Drivers of 1/10 scale radio-controlled cars need a standard-size analog servo for steering or throttle. It turns a splined shaft to the angle that the receiver's pulse asks for. It must replace a worn servo without any change to the car or the receiver. The cars run outdoors in grit and splashes, and their wheels often jam against kerbs. Owners want to open the servo with an ordinary small screwdriver and replace damaged parts.

Cars use one of two linkages, so horns for both are supplied. One is a rod on a 2.6 mm screw, 12 or 17 mm from the shaft, on any of three sides. The other is a link on a 2.6 mm screw, 19 mm out, seated 6.5 mm above the shaft's end.

The maker builds small drives and hobby electronics. It has press work, die casting, plastics moulding, precision machining, gear cutting and circuit assembly, and catalogue suppliers for motors, bearings, springs, sensors, cable and fasteners.

| Target | Value |
|---|---|
| Yearly volume | 200,000 |
| Stall torque at 6 V | 0.59 N m (6 kg cm), without breaking the drive |
| Torque in steering use | 0.2 N m |
| Speed at 6 V, unloaded | 60° in 0.12 s |
| Travel | ±60° for 0.83 to 2.17 ms, neutral 1.5 ms |
| End stops | not reached by pulses of 0.5 to 2.5 ms |
| Supply | 4.8 to 6 V from the receiver |
| Chassis opening | 41 × 21 mm, with a notch 8 wide and 3 deep at one end for the lead |
| Depth below mounting face | 30 mm at most |
| Height without horn | 48 mm at most |
| Mass with lead | 50 g at most |
| Fixing holes | 4.3 mm, on 49 × 10 mm |
| Shaft | 25-tooth spline, 5.9 mm across, 2.6 mm horn screw |
| Lead | 200 mm or more, plug for three 0.64 mm pins at 2.54 mm pitch |

## Design

The opening fixes the body at a little over 40 × 20 mm. The load case is a jammed wheel: 0.59 N m at the shaft, held by a link that pulls 49 N at the 12 mm hole. Steering use is a third of that.

**Motor and ratio**

I choose a brushed motor, 15.5 mm across and 18 long: 20,500 rpm at 6 V, 3.9 mN m and 1.5 A at stall. With 4% lost in lead and bridge and 65% gear efficiency, 242:1 gives 3.9 × 0.96 × 242 × 0.65 = 590 mN m. The speed is 20,500 / 242 = 85 rpm, or 60° in 0.12 s. At 200:1 the torque drops to 0.49 N m; at 300:1 the 60° take 0.15 s. So 242:1 it is.

The motor stands shaft up. Lying across the case, its can and two bearing bosses need 18 + 0.9 + 1.4 = 20.3 mm, and there are 18.1 between the walls. Upright, it reaches from the board to a deck at 21.6 mm, and the gears run above the deck.

**Folding four meshes into 40 mm**

Four meshes in a row need 9 + 9 + 9 + 11.4 = 38.4 mm between the end axes alone, more than the inside length. So I fold the train between two axes 9.0 mm apart. Gears 1 and 3 share a centre pin, and gear 2 turns on an outer pin directly above the motor. The counts are 9:51, 9:43, 8:28 and 9:23.

The outer pin can't reach the deck, because the motor pinion is there. A hood moulded over the pinion carries it, and gear 2 is cupped to cover the hood.

Tooth forces at stall are about 3, 12, 41 and 80 N, so modules rise from 0.3 through 0.35 and 0.5 to 0.7, and meshing faces from 1.0 to 4.65 mm. For the last mesh, 16:41 at module 0.4 also fits the 11.4 mm centres. At stall I estimate 75 to 85 MPa at the tooth roots of the last three meshes, notch effect included; in the last one, teeth of module 0.4 would see about 0.7 / 0.4 = 1.75 times that, over 130 MPa. Moist 30% glass-filled nylon breaks at about 105, so I keep module 0.7. Its 17.4 mm wheel is about the largest that the case can hold, and the side walls are eased round it.

Unfilled nylon yields at 45 MPa and is out. Steel would hold with ease, but about 3 g of nylon gears would become some 18 g, and the servo 58 g. The moulded gears are therefore PA6-GF30. The motor pinion is brass, because it is pressed onto a knurled 1.2 mm shaft with only 0.5 mm of wall under its teeth.

The centre pin carries both meshes of gear 3 across a 9.75 mm span. Their 80 and 41 N add up to about 120 N, centred 7.2 mm up. As a point load that bends the pin with 120 × 7.2 × 2.6 / 9.75 = 230 N mm, or about 700 MPa at 1.5 mm diameter. Soft wire would bend, so both pins are hardened dowels.

**Holding the output shaft and reading its angle**

The output gear is one moulding: wheel, stop lug, journal and spline. Its skirt runs on a hollow 5.8 mm post of the deck, and its journal in an acetal bush, 6 × 10 × 2.5. With the link's pull taken at the middle of the T horn's plate, the post takes about 62 N from the mesh and 43 N from the link, 4 to 5 MPa depending on the horn hole used. With the horn's arm on the other side, the bush sees about 110 N, or 10 MPa on its 1.9 mm land. A ball bearing would run with less play, but an open one lets grit in. The bush's 0.06 mm gap holds grease, which is the only shaft seal. The bush is the size of an MR106 bearing, so an owner can still change over.

The potentiometer sits under the deck, and its shaft rises through the post into the output gear. Gearing it off to one side would put another mesh's backlash into the loop. Its blade may float 0.4 mm along its flats, which at neutral lie the way that the mesh pushes, so post and bush take that load. Four small ribs in the socket remove the play in angle; toward the ends of travel they also pass a little side load to the blade.

A lug on the wheel meets two blocks in the top case at ±95°. At 90° a millisecond, pulses of 0.5 and 2.5 ms ask for ±90°. A stall against a block is 0.59 N m / 5.8 mm = 102 N on 2.4 × 3.1 mm, 14 MPa.

**Case, board and lead**

Two shells would need a separate plate for the gears. I use three parts, with the deck in the middle one, and four 2 × 30 screws that clamp all three from below. All are black ABS, which shrinks little and hardly swells in the wet; the pin sockets must lie within zones of 0.11 mm. At 200,000 a year, moulding suits the case, gears, bush and horns: at an assumed 30 s a shot, a single cavity runs 1,670 hours. It asks for draft, walls near 1.2 mm, and sunk gates wherever a face runs against another.

The 0.8 mm board lies under the motor and is soldered to its tags. It carries an analog servo chip and a four-transistor bridge rated at 4 A. Three 0.8 mm wires go to the potentiometer, with a loop so that board and motor can be drawn out together. The three-core lead leaves through a nozzle split by the lower seam. There a ridge leaves 1.1 mm for a 1.4 mm core, so closing the cover grips it.

**Putting it together**

The pinion is pressed onto the motor's shaft first. Then lead, motor and potentiometer wires are soldered to the board. With the middle case upside down, the potentiometer is screwed in, then motor and board are pressed in as one. Upright again, gear 1 goes down 0.55 mm off its axis and slides under the hood's nose. Both pins are pressed in to height; 0.65 mm of room below takes their length tolerance. Gear 2, output gear and gear 3 follow, then the top case with its bush, and the label, which covers the outer pin's socket. The bottom cover and four screws close it. For service, the screws come out and the top case pulls off. It may bring the centre pin along, because it grips 3.45 mm of it and the middle case only 2.8.

**Against the brief**

- Volume: moulding fits at the assumed shot time, with 1,670 of a year's 8,760 hours per cavity; that time and the rates of gear cutting and assembly are to be tested.
- Stall torque and speed: 0.59 N m and 0.12 s by calculation, with no slack; to be tested. The speed leaves out the drag of the greased gears, and 2% off it already misses 0.12 s. The ratio only trades one for the other, so the motor must get a stronger winding before release.
- Surviving a stall: 85 MPa against 105 at the teeth, for a single pull; to be tested. What they bear over many jams, and warm, has still to be worked out. A hard blow on the horn can still strip them. I must ask the buyer whether every car has a servo saver; if not, the output needs a slipping clutch, which isn't drawn.
- 0.2 N m in use: the teeth see a third of the stall stress; motor heat is to be tested. There is no current limit or thermal cut-out. A stall puts 9 W into the motor, and about a minute of it may soften the case: for a jam that lasts, the need is missed. Before release, the board must therefore get a cut-out that stops the push into a jam after some seconds, without costing torque, but obeys a pulse the other way at once; a servo gone dead could hold the throttle open. Its circuit, its room on the board, and its delay and reset have still to be worked out. Until it resets, the servo doesn't push that way again, so a slow reset could keep the wheels from coming back, or a throttle opened after the jam from closing, and a quick one lets heat build up. Both are to be tested with the shaft locked and the pulse going to and fro.
- Travel: the mechanism allows ±60°, with stops at ±95°. The pulse widths for it, and neutral at 1.5 ms, are to be tested on first boards.
- Stops clear of 0.5 to 2.5 ms: to be tested. The 5° margin is 0.056 ms, 2.2% of the longest pulse, so the timing parts must be that close. A capacitor 10% off moves neutral by about a spline tooth.
- Supply: to be tested at both ends. At 4.8 V, torque and speed fall to roughly four fifths.
- Opening, 41 × 21: met; the body is 40.4 × 20.5, and 40.6 long at the ears' roots. The nozzle, 6.3 wide and 2 long, lies in the notch, 8 wide and 3 deep.
- Depth 26.9 mm of 30, height 43 mm of 48, mass 43 g of 50: met.
- Holes (4.3 mm on 49 × 10), spline (25 teeth, 5.9 mm), horn screw (2.6 mm), both linkages (12 and 17 mm on three sides; 19 mm out and 6.5 mm up) and plug (three sockets at 2.54 mm): met. The lead is about 240 mm, against 200: met.
- Grit and splashes: stepped seams, grease and a tight lead exit, no rubber seals; to be tested. If water gets in, shaft and seams need them.
- Opening with a screwdriver: met, four cross-recess screws. Replacing parts: met only in part. Gears 2 and 3 and the output gear lift out, but gear 1 needs the centre pin drawn with pliers, and the motor needs a soldering iron. Two spares therefore come ready made: the middle case with gear 1 and both pins, along with a top case, its bush and label, since the old one may keep the centre pin; and the motor with its pinion, soldered up with board, potentiometer and lead. A screwdriver is then enough, but each such repair costs more.

Two more points stay open. I estimate 1.5 to 2° of lost motion at the horn; the brief gives no limit, so the buyer has to name one. The last mesh also has little overlap to spare when plays add up: 1.21 as drawn. With spreads of 0.065 mm on pin sockets and gear bores and 0.08 mm on the post and the skirt round it, it could fall to 1.01, and a pin could sit loose. I therefore hold the first two to 0.04 mm and the others to 0.05, tighter than general moulding gives, with core pins and the post's insert sized on first shots. The centres can then grow by 0.027 + 0.065 + 0.06 = 0.15 mm, from the play on the pin, the play on the post and the post's place. That leaves an overlap of 1.05, less any error of the teeth themselves, whose limits must still be set to keep it above 1. The model doesn't have the stronger winding or the cut-out yet.

design.py (build123d, millimetres) builds the pieces and their assembly, and ends with product, the parts list, where each made piece names the folder of its shop programs. Its other words: bodies: what moves as one, the first standing still; joins: how the copies of a body hold; joints: a tree, each at 0 in the pose drawn; stops: copies that meet at the end of a range; couples: gears, screws, belts and cables; cables: drawn only; order: each copy with the way it comes from, and how far; show: about six seconds of the product at work; beside: lies by the product; yearly: how many are made in a year; spec: the ratings, loads, sizes and flows of such a product; drives: what moves each axis; tools: tool points with their payload; tolerances: datums, sizes and fits that matter, by piece. Part 1 of 2:

FILE: design.py
"""Standard-size analog servo: 6 kg cm, plastic gears, 242:1, 4.8 to 6 V."""

from collections import namedtuple
from math import acos, cos, degrees, pi, radians, sin, tan

from build123d import *


# ---- Case. x runs along it, with the cable end at -x; heights count from the underside.
CASE_L, CASE_W, CASE_R = 40.4, 20.5, 1.0  # at the lower seam
DRAFT = 0.5
WALL = 1.2
LOWER_SEAM, UPPER_SEAM = 2.1, 24.0
SEAM_INSET = (UPPER_SEAM - LOWER_SEAM) * tan(radians(DRAFT))
LIP_H, LIP_STEP, SEAM_PLAY = 0.7, 0.6, 0.05  # stepped joint
RIM_Z = UPPER_SEAM + LIP_H + SEAM_PLAY
WAIST_Z = (LOWER_SEAM + RIM_Z) / 2  # the screw holes are cored from both ends
SCREW_X, SCREW_Y = 17.7, 7.7
SCREW_D, SCREW_HEAD_D, SCREW_HEAD_H = 2.0, 3.3, 1.05
SCREW_L, SCREW_CLEAR_D, SCREW_PILOT_D = 30.0, 2.2, 1.6
SCREW_PILOT_TOPS = {-SCREW_X: 33.7, SCREW_X: 31.7}  # cored up to the roof
COLUMN_R = 2.05
LEAD_IN, INSIDE_R = 0.3, 0.35
BITE = 0.08  # across the flats and ribs that grip the bush and the motor
GATE_D, GATE_STUB, GATE_DIMPLE_D, GATE_SINK = 0.6, 0.15, 1.3, 0.25  # a pin gate tears off below the face

# ---- Top case
EAR_L, EAR_W, EAR_Z, EAR_T, EAR_R, EAR_BLEND, EAR_FLARE = 55.0, 18.8, 26.9, 2.5, 0.9, 0.3, 1.2
MOUNT_X, MOUNT_Y, MOUNT_D, MOUNT_SLOT = 49.0, 10.0, 4.3, 2.6  # standard-size servo mount, 49 x 10
EAR_DIMPLE_X, EAR_DIMPLE_D, EAR_DIMPLE_H = -23.6, 3.3, 0.5
END_X = CASE_L / 2 - SEAM_INSET
SHOULDER_Z, SHOULDER_R, PANEL_Z, PANEL_W = 35.9, 0.6, 36.7, 17.2
CHAMFER_Z, CHAMFER_X, PANEL_X = 33.5, -17.6, -18.1
SLOPE_X, SLOPE_Z = 3.0, 32.3
GROOVE_X, GROOVE_W, BUMP_R = 0.0, 1.3, 2.1
HUMP_X, HUMP_ANGLE, HUMP_BLEND = 13.4, 49, 0.4
BOSS_FOOT_D, BOSS_RIM_D, BOSS_TOP_D, BOSS_RIM_Z, BOSS_Z = 13.4, 10.6, 10.1, 38.2, 38.5
SHAFT_HOLE_D = 6.3
CEILING_Z = 34.95
WHEEL_ROOM_D = 17.9  # the side walls are eased round the output wheel
CENTRE_BOSS_D, CENTRE_BOSS_Z, CENTRE_SOCKET_TOP = 4.6, 32.45, 36.05  # the centre pin bears on it with 83 N, 18 MPa, at stall
OUTER_BOSS_D, OUTER_BOSS_Z = 3.0, 34.45  # its socket runs through the roof, under the label: 30 N, 14 MPa, at stall
STOP_L, STOP_T, STOP_Y, STOP_Z = 3.8, 1.2, 4.6, 31.1  # two cored blocks, which the lug meets with 102 N, 14 MPa, at stall
LABEL_X, LABEL_L, LABEL_W, LABEL_R, LABEL_T = 7.5, 10.2, 15.5, 0.3, 0.1
LABEL_MARGIN, LABEL_Z = 0.35, PANEL_Z - 0.15  # it lies in a shallow recess

# ---- Bottom cover and cable nozzle
COVER_EDGE_R, NOTCH_R, NOTCH_Z, NOTCH_EDGE_R = 0.9, 2.2, 1.1, 0.3
FLOOR_T, COVER_LIP_T, COVER_TOP = 1.1, 1.0, 2.6
DIMPLE_X, DIMPLE_D, DIMPLE_GATE_D = 10.2, 2.4, 0.9
NOZZLE_X, NOZZLE_KNEE_X, NOZZLE_W, NOZZLE_TIP_W = -22.2, -21.2, 6.3, 5.5
NOZZLE_TOP, NOZZLE_TIP_TOP, NOZZLE_BOTTOM, NOZZLE_TIP_BOTTOM = 4.9, 4.2, 0.9, 1.2
CORE_D = 1.4  # one core of the ribbon
SLOT_W, SLOT_H, GRIP_H = 3 * CORE_D + 0.1, CORE_D + 0.05, 0.35

# ---- Gear train, greased. The shift is the pinion's; the wheel's follows from the centres. The backlash is in mm, all off the wheel
Mesh = namedtuple("Mesh", "module pinion wheel centres pressure_angle addendum shift backlash")
PIN_CENTRES = 9.0
MESH_1 = Mesh(0.3, 9, 51, PIN_CENTRES, 20, 1.0, 0.4, 0.05)
MESH_2 = Mesh(0.35, 9, 43, PIN_CENTRES, 25, 0.95, 0.3, 0.07)
MESH_3 = Mesh(0.5, 8, 28, PIN_CENTRES, 25, 0.95, 0.25, 0.06)
MESH_4 = Mesh(0.7, 9, 23, 11.4, 25, 0.95, 0.3, 0.05)
ROOT_CLEARANCE = 0.2  # modules
OUTPUT_X = -9.8
CENTRE_X = OUTPUT_X + MESH_4.centres
MOTOR_X = CENTRE_X + PIN_CENTRES
PIN_D, CENTRE_PIN_L, OUTER_PIN_L = 1.5, 16.0, 10.0
CENTRE_PIN_TOP, OUTER_PIN_TOP, PIN_ROOM = 35.9, 36.4, 0.65  # pressed in to these heights; the room below takes ISO 8734's 0.5 on the length
PIN_SOCKET_D, GEAR_BORE_D = PIN_D - 0.02, PIN_D + 0.03  # the pins are tight in both cases, and the gears turn on them
END_PLAY, FACE_GAP = 0.1, 0.3  # at each thrust face, and between wheels that pass over each other
GEAR_1_Z, GEAR_1_FACE, GEAR_2_FACE, OUTPUT_FACE, GEAR_3_FACE = 22.8, 1.0, 1.7, 4.65, 3.3
GEAR_2_Z = GEAR_1_Z + GEAR_1_FACE + FACE_GAP
GEAR_3_Z, GEAR_3_PINION_H = GEAR_2_Z + GEAR_2_FACE + FACE_GAP, OUTPUT_FACE + FACE_GAP
GEAR_1_H = GEAR_3_Z - END_PLAY - GEAR_1_Z
GEAR_2_TOP, GEAR_3_TOP = OUTER_BOSS_Z - END_PLAY, CENTRE_BOSS_Z - END_PLAY
CUP_D, CUP_BORE_D, CUP_DEPTH, CUP_H = 9.4, 7.3, 5.0, 6.3
GEAR_3_HUB_D, GEAR_3_WEB, GEAR_3_RIM_D = 3.6, 1.2, 7.6
GEAR_1_GATE_R, GEAR_2_GATE_R, GEAR_3_GATE_R, GATES = 3.0, 4.8, 4.8, 3  # rings of gates, clear of bores and thrust faces
GEAR_3_GATE_ANGLE = 180  # in line with the pinion's gaps, so that the melt's fronts meet in the middle of teeth, not in their roots
PINION_Z, PINION_H, PINION_BORE_D, PINION_CHAMFER = 22.65, 2.0, 1.191, 0.15  # a 3/64 inch drill, into which the shaft's knurl cuts

# ---- Output gear and its bearings
SPLINE_D, SPLINE_ROOT_D, SPLINE_TEETH, SPLINE_TOP, SPLINE_CHAMFER = 5.9, 5.4, 25, 43.0, 0.5  # 25-tooth servo spline
HORN_SCREW_D, HORN_SCREW_L, HORN_SCREW_HEAD_D, HORN_SCREW_HEAD_H, HORN_PILOT_D = 2.6, 6.5, 4.94, 2.16, 2.1
HORN_SCREW_LEAN = 14.8
OUTPUT_Z, HUB_D, COLLAR_D = 24.2, 8.0, 7.2
WHEEL_Z, WHEEL_TOP, WHEEL_WEB, WHEEL_RIM_D = GEAR_3_Z - 2 * END_PLAY, GEAR_3_Z + OUTPUT_FACE, 1.9, 10.8
LUG_R, LUG_W, LUG_TOP = 7.0, 3.0, 34.2
JOURNAL_D, BUSH_D, BUSH_H, BUSH_Z = 6.0, 10.0, 2.5, 34.6  # bush the size of an MR106 bearing
BUSH_GATE_R = (JOURNAL_D + BUSH_D) / 4
RUNNING_PLAY = 0.06  # filled with grease, which is all that seals the shaft
BUSH_SEAT_FLATS, BUSH_BOSS_D = 12, 12.2
SOCKET_PLAY, SOCKET_FLOAT = 0.14, 0.4  # across and along the potentiometer's blade, which takes the angle but not the side load
GRIP_RIB_D, GRIP_RIB_L, GRIP_RIB_PITCH, GRIP_BITE = 0.6, 1.7, 1.7, 0.03  # four short ribs take out its backlash, for a push of 15 N
TRAVEL, FULL_TRAVEL, RATED_TRAVEL = 95, 90, 60  # each way: to the stops, at pulses of 0.5 and 2.5 ms, and at 0.83 and 2.17 ms

# ---- Inside of the middle case
DECK_UNDER, DECK_Z, PIN_BOSS_D = 21.6, 22.6, 3.6
POST_D, POST_BORE_D, POST_TOP = 5.8, 3.2, 28.4  # the output gear runs on it, at 4 MPa in a stall
POST_FOOT_D, POST_FOOT_H = 6.7, 0.8
HOOD_D, HOOD_NOSE_D, HOOD_ROOF_Z, HOOD_CLEAR_R = 6.8, 3.3, 24.95, 8.2
HOOD_TOP = GEAR_2_Z + CUP_DEPTH - END_PLAY
GEAR_1_LIFT, GEAR_1_SLIDE = 1.0, 0.55  # its way in, between post and hood
RIB_T, DECK_RIB_H, POCKET_DEPTH, POCKET_X = 1.1, 1.3, 8.0, 6.5

# ---- Motor, potentiometer and board
MOTOR_D, MOTOR_L, MOTOR_SHAFT_D, PILOT_PLAY = 15.5, 18.0, 1.2, 0.04
KNURL_D, KNURL_W, KNURL_RIDGES = 1.28, 0.15, 4
MOTOR_BOSS_D, MOTOR_BOSS_H, MOTOR_REAR_H = 4.8, 0.9, 1.4
ARMATURE_D, ARMATURE_L, AIR_GAP = 10.5, 11.0, 0.3
TAG_Y, TAG_W, TAG_T, TAG_L = 5.4, 1.2, 0.3, 1.8
CAN_TAG_X = 4.6  # it earths the can, and lets the motor into the board one way only
POT_W, POT_H, POT_Z, POT_PILOT_D, POT_PILOT_H = 11.0, 5.0, 20.1, 6.0, 1.3
POT_SHAFT_D, POT_FLATS, POT_FLATS_Z, POT_SHAFT_TOP, POT_SOCKET_TOP = 3.0, 1.6, 24.0, 31.4, 31.8
POT_LUG_X, POT_LUG_T, POT_SCREW_L, POT_SCREW_HEAD_D, POT_SCREW_HEAD_H = 7.7, 2.0, 6.0, 3.8, 1.66
POT_LUG_Z = POT_Z - POT_H + POT_LUG_T
POT_TAG_X, POT_TAG_PITCH, POT_TAG_L = -4.6, 2.5, 1.9
BOARD_X0, BOARD_X1, BOARD_W, BOARD_T = -16.2, 17.0, 17.0, 0.8
BOARD_Z = DECK_UNDER - MOTOR_L - BOARD_T  # the motor stands on it
BOARD_NOTCH_PLAY, BOARD_MOTOR_HOLE_D, TAG_HOLE_D = 0.3, 5.4, 1.5
LEAD_PAD_X, LEAD_PAD_PITCH, LEAD_HOLE_D = -12.8, 2.0, 0.9
LEAD_NOTCH_X, LEAD_NOTCH_W, LEAD_NOTCH_R = -14.7, 6.6, 1.0  # the lead dips under the board through it
POT_PAD_X, POT_PAD_Y, POT_PAD_PITCH, POT_HOLE_D = -12.1, 5.4, 1.9, 0.7
POT_WIRE_D, POT_WIRE_BEND, POT_LOOP_X = 0.8, 2.4, -2.0
RESERVOIR_X, RESERVOIR_Y, RESERVOIR_PITCH, RESERVOIR_HOLE_D = -12.6, -5.6, 1.5, 0.6

# ---- Limits of the gear train's seats, under and over the drawn size, and the zones for their centres
PIN_SOCKET_LIMITS, GEAR_BORE_LIMITS = [-0.03, 0.01], [-0.015, 0.025]
POST_LIMITS, SKIRT_LIMITS, JOURNAL_LIMITS, BUSH_LIMITS, PILOT_LIMITS = [-0.035, 0.015], [-0.015, 0.035], [-0.06, 0.02], [0, 0.08], [-0.03, 0.045]
SOCKET_ZONE, PILOT_ZONE, POST_ZONE = 0.11, 0.12, 0.12

# ---- Plug: three sockets at 2.54 pitch for 0.64 square pins
PLUG_L, PLUG_W, PLUG_T, PLUG_PITCH = 13.5, 7.6, 2.6, 2.54
PLUG_CELL, PLUG_MOUTH, PLUG_NOSE = 1.7, 1.0, 0.8
WINDOW_X, WINDOW_L, TONGUE_L, TONGUE_W = 9.3, 1.3, 3.0, 1.2
CONTACT_X, CONTACT_W = 2.0, 1.6
PLUG_PLANE = Plane(origin=(0.8, 11.8, 42.5), x_dir=(-0.61, -0.24, 0.76), z_dir=Vector(-0.61, -0.24, 0.76).cross(Vector(0.78, -0.31, 0.53)))

# ---- Horns
HORN_REACH, HORN_W, HORN_T, HORN_HUB_D, HORN_H = 21.0, 12.0, 2.5, 9.2, 6.5
HORN_HOLES, HORN_HOLE_D, HORN_MARK_AT, HORN_MARK_D = (12.0, 17.0), 2.7, (16.0, 3.7), 3.0
SOCKET_DEPTH, MOUTH_PLAY, FLOOR_PLAY = 4.0, 0.0, -0.04  # the socket tapers, for a snug push on the spline
SOCKET_FLOOR = HORN_SCREW_L - 2 * HORN_SCREW_D  # the screw's head is sunk, so that it engages two diameters
ARM_L, ARM_HUB_D, ARM_HUB_H, ARM_EYE_D, ARM_EYE_H, ARM_EDGE_R = 19.0, 10.0, 7.5, 11.2, 5.5, 0.4
HORN_RECESS, ARM_RECESS = HORN_H - SOCKET_DEPTH - SOCKET_FLOOR, ARM_HUB_H - SOCKET_DEPTH - SOCKET_FLOOR

UPWARD = (Align.CENTER, Align.CENTER, Align.MIN)
DOWNWARD = (Align.CENTER, Align.CENTER, Align.MAX)
SCREW_SPOTS = [(x, y) for x in (-SCREW_X, SCREW_X) for y in (-SCREW_Y, SCREW_Y)]


def level(z):
    return Plane.XY.offset(z)


def hanging(z):
    """A sketch plane for features that grow downward from z."""
    return Plane(origin=(0, 0, z), x_dir=(1, 0, 0), z_dir=(0, 0, -1))


def case_outline(inset):
    with BuildSketch() as outline:
        RectangleRounded(CASE_L - 2 * inset, CASE_W - 2 * inset, max(CASE_R - inset / 2, 0.5))
    return outline.sketch


def corners(radius):
    """Four corner blocks, each rounded about its case screw."""
    size = 10
    with BuildSketch() as blocks:
        with GridLocations(2 * (SCREW_X - radius) + size, 2 * (SCREW_Y - radius) + size, 2, 2):
            RectangleRounded(size, size, radius)
    return blocks.sketch


def drafted_pin(d, length):
    """The room of a core pin: d at its tip, widest at z = 0, with a lead-in there."""
    mouth = d / 2 + length * tan(radians(DRAFT))
    with BuildPart() as pin:
        with BuildSketch(Plane.XZ):
            Polygon((0, 0), (mouth + LEAD_IN / 2, 0), (mouth, LEAD_IN), (d / 2, length), (0, length), align=None)
        revolve(axis=Axis.Z)
    return pin.part


def ring_recess(inner_d, outer_d, depth):
    """A drafted ring that cores a wheel out between hub and rim, open at z = 0."""
    lean = depth * tan(radians(2))
    with BuildPart() as recess:
        with BuildSketch(Plane.XZ) as section:
            Polygon((inner_d / 2, 0), (outer_d / 2, 0), (outer_d / 2 - lean, depth), (inner_d / 2 + lean, depth), align=None)
            fillet(section.vertices().group_by(Axis.Y)[-1], INSIDE_R)
        revolve(axis=Axis.Z)
    return recess.part


def plain_bore(d, length, both_ends=False):
    """A parallel bore with a lead-in at z = 0, or at both ends."""
    r, far = d / 2, [(d / 2, length - LEAD_IN), (d / 2 + LEAD_IN / 2, length)] if both_ends else [(d / 2, length)]
    with BuildPart() as bore:
        with BuildSketch(Plane.XZ):
            Polygon((0, 0), (r + LEAD_IN / 2, 0), (r, LEAD_IN), *far, (0, length), align=None)
        revolve(axis=Axis.Z)
    return bore.part


def gate_dimple(d=GATE_DIMPLE_D, gate_d=GATE_D):
    """A dimple, open at z = 0, round the stub of a pin gate."""
    with BuildPart() as dimple:
        Cone(d / 2, (d - GATE_SINK) / 2, GATE_SINK, align=UPWARD)
        with Locations((0, 0, GATE_SINK)):
            Cylinder(gate_d / 2, GATE_STUB, align=DOWNWARD, mode=Mode.SUBTRACT)
    return dimple.part


def bush_seat():
    """A many-sided seat with a lead-in at z = 0; its flats grip and centre the bush."""
    r = (BUSH_D - BITE) / 2
    with BuildPart() as seat:
        with BuildSketch():
            RegularPolygon(r, BUSH_SEAT_FLATS, major_radius=False)
        extrude(amount=BUSH_H)
        Cone(BUSH_D / 2 + 0.6 * LEAD_IN, r - 0.02, LEAD_IN, align=UPWARD)
    return seat.part


def involute(angle):
    return tan(angle) - angle


def gear_outline(mesh, teeth, shift, thinning, phase):
    """An involute spur gear with one tooth centred on the angle phase. Each root is one full radius, tangent to both flanks."""
    module = mesh.module
    angle, pitch_r, step = radians(mesh.pressure_angle), module * teeth / 2, 2 * pi / teeth
    base_r, tip_r = pitch_r * cos(angle), pitch_r + module * (shift + mesh.addendum)
    root_r = pitch_r + module * (shift - mesh.addendum - ROOT_CLEARANCE)

    def roll(r):
        return acos(min(base_r / r, 1))

    def half(r):
        return (pi / 2 + 2 * shift * tan(angle) - thinning / module) / teeth + involute(angle) - involute(roll(r))

    def at(r, a):
        return (r * cos(a), r * sin(a))

    foot_r = pitch_r  # where flank and root radius meet
    for _ in range(12):
        gap = step / 2 - half(foot_r)
        foot_r += root_r - foot_r * (cos(roll(foot_r)) - sin(gap)) / cos(roll(foot_r) + gap)
    start_r = max(base_r, foot_r)
    radii = [start_r + (tip_r - start_r) * f for f in (0, 0.1, 0.35, 0.65, 1)]

    with BuildSketch() as outline:
        with BuildLine():
            for k in range(teeth):
                mid = radians(phase) + k * step
                for side in (-1, 1):
                    Spline([at(r, mid + side * half(r)) for r in radii])
                    if foot_r < base_r:
                        Line(at(foot_r, mid + side * half(base_r)), at(base_r, mid + side * half(base_r)))
                ThreePointArc(at(tip_r, mid - half(tip_r)), at(tip_r, mid), at(tip_r, mid + half(tip_r)))
                ThreePointArc(at(foot_r, mid + half(start_r)), at(root_r, mid + step / 2), at(foot_r, mid + step - half(start_r)))
        make_face()
    return outline.sketch


def pinion_outline(mesh, facing):
    """The small gear of a mesh, with a gap toward its wheel."""
    return gear_outline(mesh, mesh.pinion, mesh.shift, 0, facing + 180 / mesh.pinion)


def wheel_outline(mesh, facing):
    """The large gear of a mesh, with a tooth toward its pinion."""
    angle, teeth = radians(mesh.pressure_angle), mesh.pinion + mesh.wheel
    working = acos(mesh.module * teeth / 2 * cos(angle) / mesh.centres)
    both_shifts = teeth * (involute(working) - involute(angle)) / (2 * tan(angle))
    return gear_outline(mesh, mesh.wheel, both_shifts - mesh.shift, mesh.backlash, facing)


def spline_outline(play=0.0):
    """The 25-tooth servo spline, with round crests and roots."""
    step, mid_r = 360 / SPLINE_TEETH, (SPLINE_D + SPLINE_ROOT_D) / 4 + play / 2
    with BuildSketch() as outline:
        with BuildLine():
            for k in range(SPLINE_TEETH):
                for d, angle in ((SPLINE_D, k * step), (SPLINE_ROOT_D, (k + 0.5) * step)):
                    ThreePointArc(*[Vector(r, 0).rotate(Axis.Z, angle + turn) for r, turn in ((mid_r, -step / 4), ((d + play) / 2, 0), (mid_r, step / 4))])
        make_face()
    return outline.sketch


def spline_socket():
    """A horn's socket, with a lead-in at z = 0."""
    with BuildPart() as socket:
        for z, play in ((0, MOUTH_PLAY), (SOCKET_DEPTH, FLOOR_PLAY)):
            with BuildSketch(level(z)):
                add(spline_outline(play))
        loft(ruled=True)
        Cone(SPLINE_D / 2 + LEAD_IN / 2, SPLINE_ROOT_D / 2 - LEAD_IN / 2, 2 * LEAD_IN, align=UPWARD)
    return socket.part


def flatted_outline(across=0.0, along=0.0):
    """The potentiometer shaft's blade. At neutral its flats lie along y, the way that the last mesh pushes."""
    with BuildSketch() as outline:
        Circle((POT_SHAFT_D + along) / 2)
        Rectangle(POT_FLATS + across, 2 * POT_SHAFT_D, mode=Mode.INTERSECT)
    return outline.sketch


def nozzle(root_z, tip_z):
    """The half of the cable nozzle between the lower seam and these heights."""
    with BuildPart() as half:
        for x, width, z in ((-CASE_L / 2 + WALL / 3, NOZZLE_W, root_z), (NOZZLE_KNEE_X, NOZZLE_W, root_z), (NOZZLE_X, NOZZLE_TIP_W, tip_z)):
            lean = abs(z - LOWER_SEAM) * tan(radians(2))
            with BuildSketch(Plane.YZ.offset(x)) as section:
                Polygon((-width / 2, LOWER_SEAM), (width / 2, LOWER_SEAM), (width / 2 - lean, z), (lean - width / 2, z), align=None)
                fillet([v for v in section.vertices() if abs(v.Y - z) < 0.01], 0.2)
        loft(ruled=True)
    return half.part


def cable_slot():
    with BuildPart() as slot:
        with Locations((NOZZLE_X, 0, LOWER_SEAM)):
            Box(BOARD_X0 - NOZZLE_X, SLOT_W, SLOT_H, align=(Align.MIN, Align.CENTER, Align.MIN))
    return slot.part


def top_body():
    """The top case's box, chamfered at the cable end and sloped at the other."""
    with BuildPart() as body:
        with BuildSketch(level(UPPER_SEAM)):
            add(case_outline(SEAM_INSET))
        extrude(amount=EAR_Z - UPPER_SEAM)
        extrude(body.faces().sort_by(Axis.Z)[-1], amount=PANEL_Z - EAR_Z, taper=DRAFT)
        with BuildSketch(Plane.XZ):
            Polygon((-END_X - 1, 0), (END_X + 1, 0), (END_X + 1, SLOPE_Z - (SHOULDER_Z - SLOPE_Z) / (END_X - SLOPE_X)), (SLOPE_X, SHOULDER_Z), (CHAMFER_X, SHOULDER_Z), (-END_X - 1, CHAMFER_Z - 1), align=None)
        extrude(amount=CASE_W, both=True, mode=Mode.INTERSECT)
        roof = [e for e in body.edges() if e.bounding_box().min.Z > EAR_Z + 1]
        fillet([e for e in roof if abs(e.center().Y) > 1 or abs(e.center().X) > END_X - 1], SHOULDER_R)
    return body.part


def top_panels():
    """The shaft panel and the label hump, with the groove between them."""
    foot = SLOPE_Z - 0.5
    with BuildPart() as panels:
        with BuildSketch(level(foot)) as plan:
            with Locations((-END_X + 0.25, 0)):
                Rectangle(2 * END_X - 2, PANEL_W + 0.2, align=(Align.MIN, Align.CENTER))
        extrude(amount=PANEL_Z - foot, taper=1.5)
        with BuildSketch(Plane.XZ):
            Polygon((-END_X, foot), (HUMP_X + (PANEL_Z - foot) / tan(radians(HUMP_ANGLE)), foot), (HUMP_X, PANEL_Z), (PANEL_X, PANEL_Z), (-END_X, CHAMFER_Z - 0.1), align=None)
        extrude(amount=CASE_W, both=True, mode=Mode.INTERSECT)
        fillet([e for e in panels.edges() if e.bounding_box().max.Z > PANEL_Z - 0.01], 0.3)
        with BuildSketch(level(SHOULDER_Z)):
            with Locations((GROOVE_X, 0)):
                Rectangle(GROOVE_W, CASE_W, align=(Align.MIN, Align.CENTER))
            with Locations((CENTRE_X, 0)):
                Circle(BUMP_R + GROOVE_W)
                Circle(BUMP_R, mode=Mode.SUBTRACT)
            with Locations((GROOVE_X + GROOVE_W, 0)):
                Rectangle(CASE_W, CASE_W, align=(Align.MIN, Align.CENTER), mode=Mode.SUBTRACT)
        extrude(amount=1, mode=Mode.SUBTRACT)
    return panels.part


def ears():
    with BuildPart() as plate:
        with BuildSketch(level(EAR_Z)) as plan:
            RectangleRounded(EAR_L, EAR_W, EAR_R)
            with GridLocations(MOUNT_X, MOUNT_Y, 2, 2):
                Circle(MOUNT_D / 2, mode=Mode.SUBTRACT)
            with GridLocations(EAR_L, MOUNT_Y, 2, 2):
                Rectangle(EAR_L - MOUNT_X, MOUNT_SLOT, mode=Mode.SUBTRACT)
            fillet([v for v in plan.vertices() if abs(abs(abs(v.Y) - MOUNT_Y / 2) - MOUNT_SLOT / 2) < 0.01], 0.45)
        extrude(amount=EAR_T)
        fillet(plate.edges().group_by(Axis.Z)[-1], 0.3)
        with BuildSketch(level(EAR_Z)):  # the ears' edges run into the side walls
            root_x, root_y = END_X - CASE_R + 0.3, CASE_W / 2 - SEAM_INSET - 0.1
            for side in (-1, 1):
                Polygon(*[(side * x, y) for x, y in ((root_x, -root_y), (END_X + EAR_FLARE, 0.05 - EAR_W / 2), (END_X + EAR_FLARE, EAR_W / 2 - 0.05), (root_x, root_y))][::side], align=None)
        extrude(amount=EAR_T - EAR_BLEND)
        ball_r = (EAR_DIMPLE_D**2 / 4 + EAR_DIMPLE_H**2) / (2 * EAR_DIMPLE_H)
        with Locations((EAR_DIMPLE_X, 0, EAR_Z + EAR_DIMPLE_H - ball_r)):
            Sphere(ball_r, mode=Mode.SUBTRACT)
    return plate.part


def gear_room():
    """The hollow of the top case, less its screw bosses, stops, bush seat and pin bosses."""
    hump_x = HUMP_X - 0.2
    with BuildPart() as room:
        with BuildSketch(level(RIM_Z)):
            add(case_outline(SEAM_INSET + WALL))
            add(corners(COLUMN_R), mode=Mode.SUBTRACT)
        extrude(amount=CEILING_Z - RIM_Z, taper=DRAFT)
        with BuildPart(mode=Mode.INTERSECT):
            with BuildSketch(Plane.XZ):
                Polygon((-END_X, RIM_Z), (END_X, RIM_Z), (END_X, SLOPE_Z - WALL), (SLOPE_X - 0.8, CEILING_Z), (CHAMFER_X + 0.6, CEILING_Z), (-END_X, CHAMFER_Z - 1.6), align=None)
            extrude(amount=CASE_W, both=True)
            with BuildSketch(Plane.YZ):
                Polygon((WALL - PANEL_W / 2 - 0.2, RIM_Z), (PANEL_W / 2 - WALL + 0.2, RIM_Z), (PANEL_W / 2 - WALL, CEILING_Z), (WALL - PANEL_W / 2, CEILING_Z), align=None)
            hump = extrude(amount=END_X, mode=Mode.PRIVATE)
            add(split(hump, Plane(origin=(hump_x, 0, CEILING_Z), z_dir=(-sin(radians(HUMP_ANGLE)), 0, -cos(radians(HUMP_ANGLE)))), mode=Mode.PRIVATE))
        with BuildSketch(level(UPPER_SEAM)):
            add(case_outline(SEAM_INSET + LIP_STEP))
        extrude(amount=RIM_Z - UPPER_SEAM)
        with BuildSketch(level(RIM_Z)):
            with Locations((OUTPUT_X, 0)):
                Circle(WHEEL_ROOM_D / 2)
        extrude(amount=STOP_Z - RIM_Z, taper=DRAFT)
        with Locations((OUTPUT_X, 0, BUSH_Z)):
            Cylinder(BUSH_BOSS_D / 2, 2, align=UPWARD, mode=Mode.SUBTRACT)
        for x, d, z in ((CENTRE_X, CENTRE_BOSS_D, CENTRE_BOSS_Z), (MOTOR_X, OUTER_BOSS_D, OUTER_BOSS_Z)):
            with Locations((x, 0, z)):
                Cone(d / 2, d / 2 + (CEILING_Z - z) * tan(radians(4)), CEILING_Z - z, align=UPWARD, mode=Mode.SUBTRACT)
        with BuildSketch(hanging(CEILING_Z)):
            with Locations(Location((OUTPUT_X, 0), TRAVEL - 90)):
                with Locations(((LUG_W + STOP_L) / 2, -STOP_Y)):
                    Rectangle(STOP_L, CASE_W / 2, align=(Align.CENTER, Align.MAX))
                    with Locations((0, -STOP_T)):
                        Rectangle(STOP_L - 2 * STOP_T, CASE_W / 2, align=(Align.CENTER, Align.MAX), mode=Mode.SUBTRACT)
            with Locations((CENTRE_X, 0)):  # room for gear 3
                Circle(MESH_3.module * (MESH_3.wheel / 2 + MESH_3.addendum - MESH_3.shift) + FACE_GAP, mode=Mode.SUBTRACT)
            mirror(about=Plane.XZ)
        extrude(amount=CEILING_Z - STOP_Z, taper=DRAFT, mode=Mode.SUBTRACT)
    return room.part


def make_top_case():
    with BuildPart() as case:
        add(top_body())
        add(top_panels())
        on_slope = case.edges().filter_by_position(Axis.X, SLOPE_X, END_X - 2).filter_by_position(Axis.Z, SLOPE_Z, SHOULDER_Z)
        fillet([e for e in on_slope if e.bounding_box().max.Z < SHOULDER_Z + 0.01 and abs(e.center().Y) < PANEL_W / 2 + 0.2], HUMP_BLEND)
        add(ears())
        with BuildSketch(level(LABEL_Z)):
            with Locations((LABEL_X, 0)):
                RectangleRounded(LABEL_L + 2 * LABEL_MARGIN, LABEL_W + 2 * LABEL_MARGIN, LABEL_R + LABEL_MARGIN)
        extrude(amount=PANEL_Z - LABEL_Z, mode=Mode.SUBTRACT)
        with BuildSketch(Plane.XZ):  # blends at the ears' roots
            for side in (-1, 1):
                Polygon(*[(side * (END_X + dx), z) for dx, z in ((-0.3, EAR_Z - EAR_BLEND - 0.3), (EAR_BLEND, EAR_Z), (EAR_BLEND, EAR_Z + EAR_T), (-0.3, EAR_Z + EAR_T + EAR_BLEND + 0.3))][::side], align=None)
        extrude(amount=EAR_W / 2 - 0.35, both=True)
        with BuildSketch(Plane.XZ.shift_origin((OUTPUT_X, 0, 0))):
            Polygon((0, PANEL_Z), (BOSS_FOOT_D / 2, PANEL_Z), (BOSS_RIM_D / 2, BOSS_RIM_Z), (BOSS_TOP_D / 2 + 0.1, BOSS_RIM_Z), (BOSS_TOP_D / 2, BOSS_Z), (0, BOSS_Z), align=None)
        revolve(axis=Axis((OUTPUT_X, 0, 0), (0, 0, 1)))
        add(gear_room(), mode=Mode.SUBTRACT)
        with Locations((OUTPUT_X, 0, BUSH_Z)):
            add(bush_seat(), mode=Mode.SUBTRACT)
            Cylinder(SHAFT_HOLE_D / 2, BOSS_Z - BUSH_Z, align=UPWARD, mode=Mode.SUBTRACT)
        for x, mouth, end in ((CENTRE_X, CENTRE_BOSS_Z, CENTRE_SOCKET_TOP), (MOTOR_X, OUTER_BOSS_Z, LABEL_Z)):
            with Locations((x, 0, mouth)):
                add(plain_bore(PIN_SOCKET_D, end - mouth), mode=Mode.SUBTRACT)
        for x, y in SCREW_SPOTS:
            with Locations((x, y, RIM_Z)):
                add(drafted_pin(SCREW_PILOT_D - 0.1, SCREW_PILOT_TOPS[x] - RIM_Z), mode=Mode.SUBTRACT)
    return case.part


def pinion_room():
    """The motor's pilot in the deck, and the room for its pinion under the hood."""
    r = (MOTOR_BOSS_D + PILOT_PLAY) / 2
    with BuildPart() as room:
        with BuildSketch(Plane.XZ.shift_origin((MOTOR_X, 0, 0))):
            Polygon((0, DECK_UNDER), (r + LEAD_IN, DECK_UNDER), (r, DECK_UNDER + LEAD_IN), (r, DECK_Z), (r - 0.15, HOOD_ROOF_Z), (0, HOOD_ROOF_Z), align=None)
        revolve(axis=Axis((MOTOR_X, 0, 0), (0, 0, 1)))
    return room.part


def motor_room():
    """The hollow under the deck, less screw columns, ribs, motor pocket and potentiometer seat."""
    pocket_r = (MOTOR_D - BITE) / 2
    pocket_z, ledge_z = DECK_UNDER - POCKET_DEPTH, BOARD_Z + BOARD_T + END_PLAY
    with BuildPart() as room:
        with BuildSketch(level(LOWER_SEAM)):
            add(case_outline(WALL))
        extrude(amount=DECK_UNDER - LOWER_SEAM, taper=DRAFT)
        fillet(room.edges().group_by(Axis.Z)[-1], INSIDE_R)
        with BuildSketch(hanging(DECK_UNDER)):
            add(corners(COLUMN_R + 0.15))
        extrude(amount=DECK_UNDER - LOWER_SEAM, taper=DRAFT, mode=Mode.SUBTRACT)
        # Three ribs and the pocket's wall grip the motor over its last 4 mm. The side ribs end as ledges for the board.
        with BuildSketch(hanging(DECK_UNDER)):
            with Locations(*[(x, side * (pocket_r + 1)) for x in (OUTPUT_X + POT_W / 2, MOTOR_X) for side in (-1, 1)]):
                Rectangle(RIB_T + 0.15, 2)
            with Locations((MOTOR_X + pocket_r + 1, 0)):
                Rectangle(2, RIB_T + 0.15)
        extrude(amount=DECK_UNDER - ledge_z, taper=DRAFT, mode=Mode.SUBTRACT)
        with BuildPart(mode=Mode.SUBTRACT):
            with Locations((MOTOR_X, 0, pocket_z)):
                Cone(pocket_r + RIB_T, pocket_r + RIB_T + POCKET_DEPTH * tan(radians(DRAFT)), POCKET_DEPTH, align=UPWARD)
            split(bisect_by=Plane.YZ.offset(POCKET_X - RIB_T / 2), keep=Keep.BOTTOM)
            with BuildSketch(hanging(DECK_UNDER)):
                with Locations((POCKET_X, 0)):
                    Rectangle(RIB_T + 0.1, CASE_W, align=(Align.MAX, Align.CENTER))
            extrude(amount=POCKET_DEPTH, taper=DRAFT)
            with Locations((CENTRE_X, 0, DECK_UNDER)):
                Cone(PIN_BOSS_D / 2, PIN_BOSS_D / 2 + 0.1, DECK_UNDER - (CENTRE_PIN_TOP - CENTRE_PIN_L - PIN_ROOM) + 0.9, align=DOWNWARD)
            with Locations((MOTOR_X, 0, pocket_z)):
                add(drafted_pin(2 * pocket_r, POCKET_DEPTH), mode=Mode.SUBTRACT)
        with Locations((OUTPUT_X, 0, POT_Z)):
            Cylinder(POT_PILOT_D / 2 + RIB_T, DECK_UNDER - POT_Z, align=UPWARD, mode=Mode.SUBTRACT)
            # Three ribs carry the push of a horn going on.
            Box(RIB_T, CASE_W, DECK_UNDER - POT_Z, align=UPWARD, mode=Mode.SUBTRACT)
            Box(CASE_W, RIB_T, DECK_UNDER - POT_Z, align=(Align.MAX, Align.CENTER, Align.MIN), mode=Mode.SUBTRACT)
        with Locations((OUTPUT_X + POT_LUG_X, 0, POT_LUG_Z)):
            Cone(SCREW_D, SCREW_D + 0.1, DECK_UNDER - POT_LUG_Z, align=UPWARD, mode=Mode.SUBTRACT)
    return room.part


def gear_well():
    """The hollow above the deck, less corner columns and ribs."""
    with BuildPart() as well:
        with BuildSketch(level(DECK_Z)):
            add(case_outline(SEAM_INSET + WALL + 0.3))
            add(corners(COLUMN_R), mode=Mode.SUBTRACT)
        extrude(amount=RIM_Z - DECK_Z)
        with Locations((OUTPUT_X, 0, DECK_Z)):
            Box(RIB_T, CASE_W, DECK_RIB_H, align=UPWARD, mode=Mode.SUBTRACT)
            Box(CASE_W, RIB_T, DECK_RIB_H, align=(Align.MAX, Align.CENTER, Align.MIN), mode=Mode.SUBTRACT)
    return well.part


def hood():
    """It bridges the motor pinion, carries the outer pin, and is open toward gear 1."""
    with BuildPart() as bridge:
        with Locations((MOTOR_X, 0, DECK_Z)):
            Cone(HOOD_D / 2, HOOD_D / 2 - 0.15, HOOD_ROOF_Z + WALL - DECK_Z, align=UPWARD)
        with Locations((CENTRE_X, 0, DECK_Z)):
            Cone(HOOD_CLEAR_R, HOOD_CLEAR_R + 0.15, HOOD_TOP - DECK_Z, align=UPWARD, mode=Mode.SUBTRACT)
        with Locations((MOTOR_X, 0, HOOD_ROOF_Z)):
            Cone(HOOD_NOSE_D / 2, HOOD_NOSE_D / 2 - 0.05, HOOD_TOP - HOOD_ROOF_Z, align=UPWARD)
    return bridge.part


def make_middle_case():
    with BuildPart() as case:
        with BuildSketch(level(LOWER_SEAM)):
            add(case_outline(0))
        extrude(amount=UPPER_SEAM - LOWER_SEAM, taper=DRAFT)
        with BuildSketch(level(UPPER_SEAM)):
            add(case_outline(SEAM_INSET + LIP_STEP + SEAM_PLAY))
        extrude(amount=RIM_Z - UPPER_SEAM)
        chamfer(case.edges().group_by(Axis.Z)[-1], 0.15)
        add(nozzle(NOZZLE_TOP, NOZZLE_TIP_TOP))
        add(gear_well(), mode=Mode.SUBTRACT)
        add(motor_room(), mode=Mode.SUBTRACT)
        add(cable_slot(), mode=Mode.SUBTRACT)
        add(hood())
        add(pinion_room(), mode=Mode.SUBTRACT)
        with BuildSketch(Plane.XZ.shift_origin((OUTPUT_X, 0, 0))):
            journal = [(POST_D / 2 + (POST_TOP + END_PLAY - z) * tan(radians(DRAFT)), z) for z in (DECK_Z + POST_FOOT_H, POST_TOP - LEAD_IN)]  # drafted like the gear's bore
            Polygon((0, DECK_Z), (POST_FOOT_D / 2, DECK_Z), *journal, (POST_D / 2 - LEAD_IN / 2, POST_TOP), (0, POST_TOP), align=None)
        revolve(axis=Axis((OUTPUT_X, 0, 0), (0, 0, 1)))
        with Locations((CENTRE_X, 0, DECK_Z - END_PLAY)):  # gear 1's thrust boss, with a shallow well round it under the gear's gates
            Cylinder(GEAR_1_GATE_R + GATE_DIMPLE_D / 2, END_PLAY, align=UPWARD, mode=Mode.SUBTRACT)
            Cylinder(PIN_BOSS_D / 2, GEAR_1_Z - DECK_Z, align=UPWARD)
        # Seats of the potentiometer and its screw
        with Locations((OUTPUT_X, 0, POT_Z)):
            add(plain_bore(POT_PILOT_D + PILOT_PLAY, DECK_UNDER - POT_Z), mode=Mode.SUBTRACT)
        with Locations((OUTPUT_X, 0, DECK_UNDER)):
            add(drafted_pin(POST_BORE_D, POST_TOP - DECK_UNDER), mode=Mode.SUBTRACT)
        with Locations((OUTPUT_X + POT_LUG_X, 0, POT_LUG_Z)):
            add(drafted_pin(SCREW_PILOT_D - 0.05, DECK_UNDER - POT_LUG_Z), mode=Mode.SUBTRACT)
        # Seats of the gear pins
        for x, mouth, foot in ((CENTRE_X, GEAR_1_Z - END_PLAY, CENTRE_PIN_TOP - CENTRE_PIN_L), (MOTOR_X, HOOD_TOP, OUTER_PIN_TOP - OUTER_PIN_L)):
            with Locations(Location((x, 0, mouth), (180, 0, 0))):
                add(plain_bore(PIN_SOCKET_D, mouth - foot + PIN_ROOM), mode=Mode.SUBTRACT)
        # Screw holes, cored from both ends
        with Locations(*[Location((x, y, z), (turn, 0, 0)) for x, y in SCREW_SPOTS for z, turn in ((LOWER_SEAM, 0), (RIM_Z, 180))]):
            add(drafted_pin(SCREW_CLEAR_D, RIM_Z - WAIST_Z), mode=Mode.SUBTRACT)
    return case.part


def make_bottom_cover():
    with BuildPart() as cover:
        with BuildSketch():
            add(case_outline(0))
        extrude(amount=LOWER_SEAM)
        fillet(cover.edges().group_by(Axis.Z)[0], COVER_EDGE_R)
        with BuildSketch():
            add(corners(NOTCH_R))
        extrude(amount=NOTCH_Z, mode=Mode.SUBTRACT)
        in_corners = [e for e in cover.edges() if abs(e.center().X) > SCREW_X - NOTCH_R - 0.01 and abs(e.center().Y) > SCREW_Y - NOTCH_R - 0.01]
        rims = [e for e in in_corners if e.bounding_box().max.Z < COVER_EDGE_R + 0.01]
        ledges = [e for e in in_corners if abs(e.center().Z - NOTCH_Z) < 0.01 and (abs(e.center().X) > CASE_L / 2 - 0.5 or abs(e.center().Y) > CASE_W / 2 - 0.5)]
        fillet(rims + ledges, NOTCH_EDGE_R)
        add(nozzle(NOZZLE_BOTTOM, NOZZLE_TIP_BOTTOM))
        # The lip locates the cover, and keeps the board within 0.3 of its ledges
        with BuildSketch(level(LOWER_SEAM)):
            add(case_outline(WALL + SEAM_PLAY))
            add(corners(COLUMN_R + 2 * SEAM_PLAY), mode=Mode.SUBTRACT)
        extrude(amount=COVER_TOP - LOWER_SEAM)
        chamfer(cover.edges().group_by(Axis.Z)[-1], 0.15)
        with BuildSketch(level(FLOOR_T)):
            add(case_outline(WALL + SEAM_PLAY + COVER_LIP_T))
            add(corners(NOTCH_R + COVER_LIP_T), mode=Mode.SUBTRACT)
        extrude(amount=COVER_TOP - FLOOR_T, mode=Mode.SUBTRACT)
        fillet(cover.faces().filter_by_position(Axis.Z, FLOOR_T - 0.01, FLOOR_T + 0.01).sort_by(SortBy.AREA)[-1].edges(), INSIDE_R)
        add(cable_slot(), mode=Mode.SUBTRACT)
        with Locations((WALL - CASE_L / 2, 0, FLOOR_T + INSIDE_R)):  # the lip is cut away where the lead dips
            Box(2 * COVER_LIP_T, LEAD_NOTCH_W, COVER_TOP, align=(Align.MIN, Align.CENTER, Align.MIN), mode=Mode.SUBTRACT)
        with BuildSketch(level(FLOOR_T)):  # a ring behind the motor's rear boss shuts it in
            with Locations((MOTOR_X, 0)):
                Circle(MOTOR_BOSS_D / 2)
                Circle(MOTOR_BOSS_D / 2 - COVER_LIP_T, mode=Mode.SUBTRACT)
        extrude(amount=DECK_UNDER - MOTOR_L - MOTOR_REAR_H - SEAM_PLAY - FLOOR_T)
        with Locations((-CASE_L / 2, 0, LOWER_SEAM)):  # a ridge bites into the ribbon as the cover is screwed down
            Box(COVER_LIP_T, SLOT_W - 2 * END_PLAY, GRIP_H, align=UPWARD)
        with Locations(*[(x, y, NOTCH_Z) for x, y in SCREW_SPOTS]):
            Cylinder(SCREW_CLEAR_D / 2, COVER_TOP, align=UPWARD, mode=Mode.SUBTRACT)
        with Locations((DIMPLE_X, 0)):
            add(gate_dimple(DIMPLE_D, DIMPLE_GATE_D), mode=Mode.SUBTRACT)
    return cover.part


def make_label():
    with BuildPart() as label:
        with BuildSketch():
            RectangleRounded(LABEL_L, LABEL_W, LABEL_R)
        extrude(amount=LABEL_T)
    return label.part


def make_pinion():
    tip_r = MESH_1.module * (MESH_1.pinion / 2 + MESH_1.addendum + MESH_1.shift)
    with BuildPart() as pinion:
        with BuildSketch():
            add(pinion_outline(MESH_1, 180))
        extrude(amount=PINION_H)
        with BuildSketch(Plane.XZ):
            Polygon((tip_r + PINION_CHAMFER, PINION_H - 2 * PINION_CHAMFER), (tip_r + PINION_CHAMFER, PINION_H), (tip_r - PINION_CHAMFER, PINION_H), align=None)
        revolve(axis=Axis.Z, mode=Mode.SUBTRACT)
        Cylinder(PINION_BORE_D / 2, PINION_H, align=UPWARD, mode=Mode.SUBTRACT)
    return pinion.part


def make_first_gear():
    with BuildPart() as gear:
        with BuildSketch():
            add(wheel_outline(MESH_1, 0))
        extrude(amount=GEAR_1_FACE)
        with BuildSketch(level(GEAR_1_FACE)):
            add(pinion_outline(MESH_2, 0))
        extrude(amount=GEAR_1_H - GEAR_1_FACE)
        with Locations(Location((0, 0, GEAR_1_H), (180, 0, 0))):
            add(plain_bore(GEAR_BORE_D, GEAR_1_H), mode=Mode.SUBTRACT)
        with PolarLocations(GEAR_1_GATE_R, GATES):
            add(gate_dimple(), mode=Mode.SUBTRACT)
    return gear.part

def make_second_gear():
    height = GEAR_2_TOP - GEAR_2_Z
    with BuildPart() as gear:
        with BuildSketch():
            add(wheel_outline(MESH_2, 180))
        extrude(amount=GEAR_2_FACE)
        with Locations((0, 0, GEAR_2_FACE)):
            Cone(CUP_D / 2, CUP_D / 2 - 0.05, CUP_H - GEAR_2_FACE, align=UPWARD)
        fillet(gear.edges().group_by(Axis.Z)[-1], 0.5)
        with BuildSketch(level(CUP_H)):
            add(pinion_outline(MESH_3, 180))
        extrude(amount=height - CUP_H)
        add(drafted_pin(CUP_BORE_D, CUP_DEPTH), mode=Mode.SUBTRACT)
        fillet(gear.edges().filter_by_position(Axis.Z, CUP_DEPTH - 0.01, CUP_DEPTH + 0.01).filter_by(GeomType.CIRCLE), INSIDE_R)
        with Locations((0, 0, CUP_DEPTH)):
            add(plain_bore(GEAR_BORE_D, height - CUP_DEPTH), mode=Mode.SUBTRACT)
        with PolarLocations(GEAR_2_GATE_R, GATES):
            add(gate_dimple(), mode=Mode.SUBTRACT)
    return gear.part


def make_third_gear():
    height, web = GEAR_3_TOP - GEAR_3_Z, GEAR_3_PINION_H + GEAR_3_WEB
    with BuildPart() as gear:
        with BuildSketch():
            add(pinion_outline(MESH_4, 180))
        extrude(amount=GEAR_3_PINION_H)
        with BuildSketch(level(GEAR_3_PINION_H)):
            add(wheel_outline(MESH_3, 0))
        extrude(amount=GEAR_3_FACE)
        with Locations(Location((0, 0, GEAR_3_PINION_H + GEAR_3_FACE), (180, 0, 0))):
            add(drafted_pin(GEAR_3_RIM_D, GEAR_3_FACE - GEAR_3_WEB), mode=Mode.SUBTRACT)  # the top case's pin boss reaches into it
            with PolarLocations(GEAR_3_GATE_R, GATES, GEAR_3_GATE_ANGLE):
                add(gate_dimple(), mode=Mode.SUBTRACT)
        fillet(gear.edges().filter_by_position(Axis.Z, web - 0.01, web + 0.01).filter_by(GeomType.CIRCLE), INSIDE_R)
        Cylinder(GEAR_3_HUB_D / 2, height, align=UPWARD)
        add(plain_bore(GEAR_BORE_D, height), mode=Mode.SUBTRACT)
    return gear.part


def make_output_gear():
    """Wheel, stop lug, journal and spline in one moulding; z = 0 is the end of its skirt."""
    wheel, wheel_top, shoulder, spline, top, post, socket = (z - OUTPUT_Z for z in (WHEEL_Z, WHEEL_TOP, BUSH_Z - END_PLAY, BUSH_Z + BUSH_H - END_PLAY, SPLINE_TOP, POST_TOP + END_PLAY, POT_SOCKET_TOP))
    web = wheel_top - WHEEL_WEB
    with BuildPart() as gear:
        with BuildSketch(level(spline)):
            add(spline_outline())
        extrude(amount=top - spline)
        with BuildSketch(Plane.XZ):
            Polygon((SPLINE_D / 2 + SPLINE_CHAMFER, top - 2 * SPLINE_CHAMFER), (SPLINE_D / 2 + SPLINE_CHAMFER, top), (SPLINE_D / 2 - SPLINE_CHAMFER, top), align=None)
        revolve(axis=Axis.Z, mode=Mode.SUBTRACT)
        with BuildSketch(level(wheel)):
            add(wheel_outline(MESH_4, 0))
        extrude(amount=wheel_top - wheel)
        with Locations((0, 0, wheel)):
            add(ring_recess(HUB_D, WHEEL_RIM_D, web - wheel), mode=Mode.SUBTRACT)
        with BuildSketch(Plane.XZ):
            Polygon((0, 0), (HUB_D / 2 - 0.05, 0), (HUB_D / 2, wheel), (HUB_D / 2, wheel_top), (COLLAR_D / 2, wheel_top), (COLLAR_D / 2 - 0.05, shoulder), (JOURNAL_D / 2, shoulder), (JOURNAL_D / 2, spline), (0, spline), align=None)
        revolve(axis=Axis.Z)
        with Locations((0, 0, wheel_top)):
            Box(LUG_R, LUG_W, LUG_TOP - WHEEL_TOP, align=(Align.MAX, Align.CENTER, Align.MIN))
        add(drafted_pin(POST_D + RUNNING_PLAY, post), mode=Mode.SUBTRACT)
        with BuildSketch(level(post)):
            add(flatted_outline(SOCKET_PLAY, SOCKET_FLOAT))
        extrude(amount=socket - post, mode=Mode.SUBTRACT)
        with Locations((0, 0, socket)):
            with GridLocations(POT_FLATS - GRIP_BITE + GRIP_RIB_D, GRIP_RIB_PITCH, 2, 2):
                Cylinder(GRIP_RIB_D / 2, GRIP_RIB_L, align=DOWNWARD)
        with Locations(Location((0, 0, top), (180, 0, 0))):
            add(drafted_pin(HORN_PILOT_D - 0.15, top - socket), mode=Mode.SUBTRACT)
    return gear.part


def make_bush():
    with BuildPart() as bush:
        Cylinder(BUSH_D / 2, BUSH_H, align=UPWARD)
        chamfer(bush.edges().filter_by(GeomType.CIRCLE), 0.2)
        add(plain_bore(JOURNAL_D + RUNNING_PLAY, BUSH_H, both_ends=True), mode=Mode.SUBTRACT)
        with PolarLocations(BUSH_GATE_R, GATES):
            add(gate_dimple(), mode=Mode.SUBTRACT)
    return bush.part


def board_outline():
    with BuildSketch() as outline:
        with Locations((BOARD_X0, 0)):
            Rectangle(BOARD_X1 - BOARD_X0, BOARD_W, align=(Align.MIN, Align.CENTER))
        add(corners(COLUMN_R + BOARD_NOTCH_PLAY), mode=Mode.SUBTRACT)
        with Locations((LEAD_NOTCH_X, 0)):
            RectangleRounded(LEAD_NOTCH_W, LEAD_NOTCH_W, LEAD_NOTCH_R, align=(Align.MAX, Align.CENTER), mode=Mode.SUBTRACT)
        with Locations((MOTOR_X, 0)):
            Circle(BOARD_MOTOR_HOLE_D / 2, mode=Mode.SUBTRACT)
    return outline.sketch


# Solder holes, as seen on the parts side, which faces the bottom cover
LEAD_PADS = [(LEAD_PAD_X, k * LEAD_PAD_PITCH) for k in (1, 0, -1)]  # ground, plus, signal
POT_PADS = [(POT_PAD_X + k * POT_PAD_PITCH, POT_PAD_Y) for k in (-1, 0, 1)]
TAG_PADS = [(MOTOR_X, TAG_Y), (MOTOR_X, -TAG_Y), (MOTOR_X + CAN_TAG_X, 0)]  # the two brushes, the can
RESERVOIR_PADS = [(RESERVOIR_X + side * RESERVOIR_PITCH / 2, RESERVOIR_Y) for side in (-1, 1)]


def make_board():
    with BuildPart() as board:
        with BuildSketch():
            add(board_outline())
            for pads, d in ((LEAD_PADS, LEAD_HOLE_D), (POT_PADS, POT_HOLE_D), (TAG_PADS, TAG_HOLE_D), (RESERVOIR_PADS, RESERVOIR_HOLE_D)):
                with Locations(*pads):
                    Circle(d / 2, mode=Mode.SUBTRACT)
        extrude(amount=BOARD_T)
    return board.part


def make_motor():
    """The can with its bearing bosses and solder tags; z = 0 is its front face."""
    with BuildPart() as motor:
        Cylinder(MOTOR_D / 2, MOTOR_L, align=DOWNWARD)
        fillet(motor.edges().group_by(Axis.Z)[-1], 0.6)
        Cylinder(MOTOR_BOSS_D / 2, MOTOR_BOSS_H, align=UPWARD)
        with Locations((0, 0, -MOTOR_L)):
            Cylinder(MOTOR_BOSS_D / 2, MOTOR_REAR_H, align=DOWNWARD)
            with GridLocations(0, 2 * TAG_Y, 1, 2):
                Box(TAG_W, TAG_T, TAG_L, align=DOWNWARD)
            with Locations((CAN_TAG_X, 0)):
                Box(TAG_T, TAG_W, TAG_L, align=DOWNWARD)
        with Locations((0, 0, MOTOR_BOSS_H)):
            Cylinder(MOTOR_SHAFT_D / 2 + 0.02, MOTOR_L + MOTOR_BOSS_H, align=DOWNWARD, mode=Mode.SUBTRACT)
        with Locations((0, 0, -MOTOR_L / 2)):
            Cylinder(ARMATURE_D / 2 + AIR_GAP, ARMATURE_L + 2 * END_PLAY, mode=Mode.SUBTRACT)
    return motor.part


def make_motor_rotor():
    with BuildPart() as rotor:
        with Locations((0, 0, END_PLAY - MOTOR_L)):
            Cylinder(MOTOR_SHAFT_D / 2, MOTOR_L - END_PLAY + PINION_Z + PINION_H - DECK_UNDER, align=UPWARD)
        chamfer(rotor.edges().filter_by(GeomType.CIRCLE), 0.1)
        with Locations((0, 0, -MOTOR_L / 2)):
            Cylinder(ARMATURE_D / 2, ARMATURE_L)
        with Locations((0, 0, PINION_Z + PINION_H / 2 - DECK_UNDER)):
            with PolarLocations((KNURL_D - KNURL_W) / 2, KNURL_RIDGES, 45):
                Cylinder(KNURL_W / 2, PINION_H - LEAD_IN)
    return rotor.part


def make_potentiometer():
    """Body, pilot, screw lug and three solder tags; z = 0 is its seating face."""
    with BuildPart() as pot:
        with BuildSketch():
            RectangleRounded(POT_W, POT_W, 1)
        extrude(amount=-POT_H)
        Cylinder(POT_PILOT_D / 2, POT_PILOT_H, align=UPWARD)
        chamfer(pot.edges().group_by(Axis.Z)[-1], 0.2)
        with BuildSketch(level(-POT_H)):
            SlotCenterPoint((0, 0), (POT_LUG_X, 0), 2 * SCREW_D)
            with Locations((-POT_W / 2, 0)):
                Rectangle(POT_W, POT_W, align=(Align.MAX, Align.CENTER), mode=Mode.SUBTRACT)
            with Locations((POT_LUG_X, 0)):
                Circle(SCREW_CLEAR_D / 2, mode=Mode.SUBTRACT)
        extrude(amount=POT_LUG_T)
        with Locations((POT_TAG_X, 0, -POT_H)):
            with GridLocations(0, POT_TAG_PITCH, 1, 3):
                Box(TAG_T, TAG_W, POT_TAG_L, align=DOWNWARD)
        with Locations((0, 0, 1 - POT_H)):
            Cylinder(POT_SHAFT_D / 2 + 0.02, POT_H + POT_PILOT_H, align=UPWARD, mode=Mode.SUBTRACT)
    return pot.part


def make_potentiometer_shaft():
    foot, flats = 1 + END_PLAY - POT_H, POT_FLATS_Z - POT_Z
    with BuildPart() as shaft:
        with Locations((0, 0, foot)):
            Cylinder(POT_SHAFT_D / 2, flats - foot, align=UPWARD)
        with BuildSketch(level(flats)):
            add(flatted_outline())
        extrude(amount=POT_SHAFT_TOP - POT_Z - flats)
        chamfer(shaft.edges().group_by(Axis.Z)[-1], LEAD_IN)
    return shaft.part


def gear_pin(length):
    with BuildPart() as pin:
        Cylinder(PIN_D / 2, length, align=UPWARD)
        chamfer(pin.edges().filter_by(GeomType.CIRCLE), 0.15)
    return pin.part


def make_centre_pin():
    return gear_pin(CENTRE_PIN_L)


def make_outer_pin():
    return gear_pin(OUTER_PIN_L)


def tapping_screw(d, length, head_d, head_h, crown=0.55):
    """A pan head with a cross recess; the shank points to -z."""
    with BuildPart() as screw:
        Cylinder(head_d / 2, head_h, align=UPWARD)
        fillet(screw.edges().group_by(Axis.Z)[-1], crown * head_h)
        with BuildSketch(Plane.XZ):
            Polygon((0, 0), (0, -length), (0.1 * d, -length), (d / 2, 0.8 * d - length), (d / 2, 0), align=None)
        revolve(axis=Axis.Z)
        for plane in (Plane.XZ, Plane.YZ):
            with BuildSketch(plane):
                Polygon((-0.08 * head_d, 0.15 * head_h), (0.08 * head_d, 0.15 * head_h), (0.32 * head_d, head_h), (-0.32 * head_d, head_h), align=None)
            extrude(amount=0.12 * d, both=True, mode=Mode.SUBTRACT)
        with Locations((0, 0, head_h)):
            Cone(0.04 * head_d, 0.2 * head_d, 0.8 * head_h, align=DOWNWARD, mode=Mode.SUBTRACT)
    return screw.part


def make_case_screw():
    return tapping_screw(SCREW_D, SCREW_L, SCREW_HEAD_D, SCREW_HEAD_H, crown=0.3)


def make_potentiometer_screw():
    return tapping_screw(SCREW_D, POT_SCREW_L, POT_SCREW_HEAD_D, POT_SCREW_HEAD_H)


def make_horn_screw():
    return tapping_screw(HORN_SCREW_D, HORN_SCREW_L, HORN_SCREW_HEAD_D, HORN_SCREW_HEAD_H)
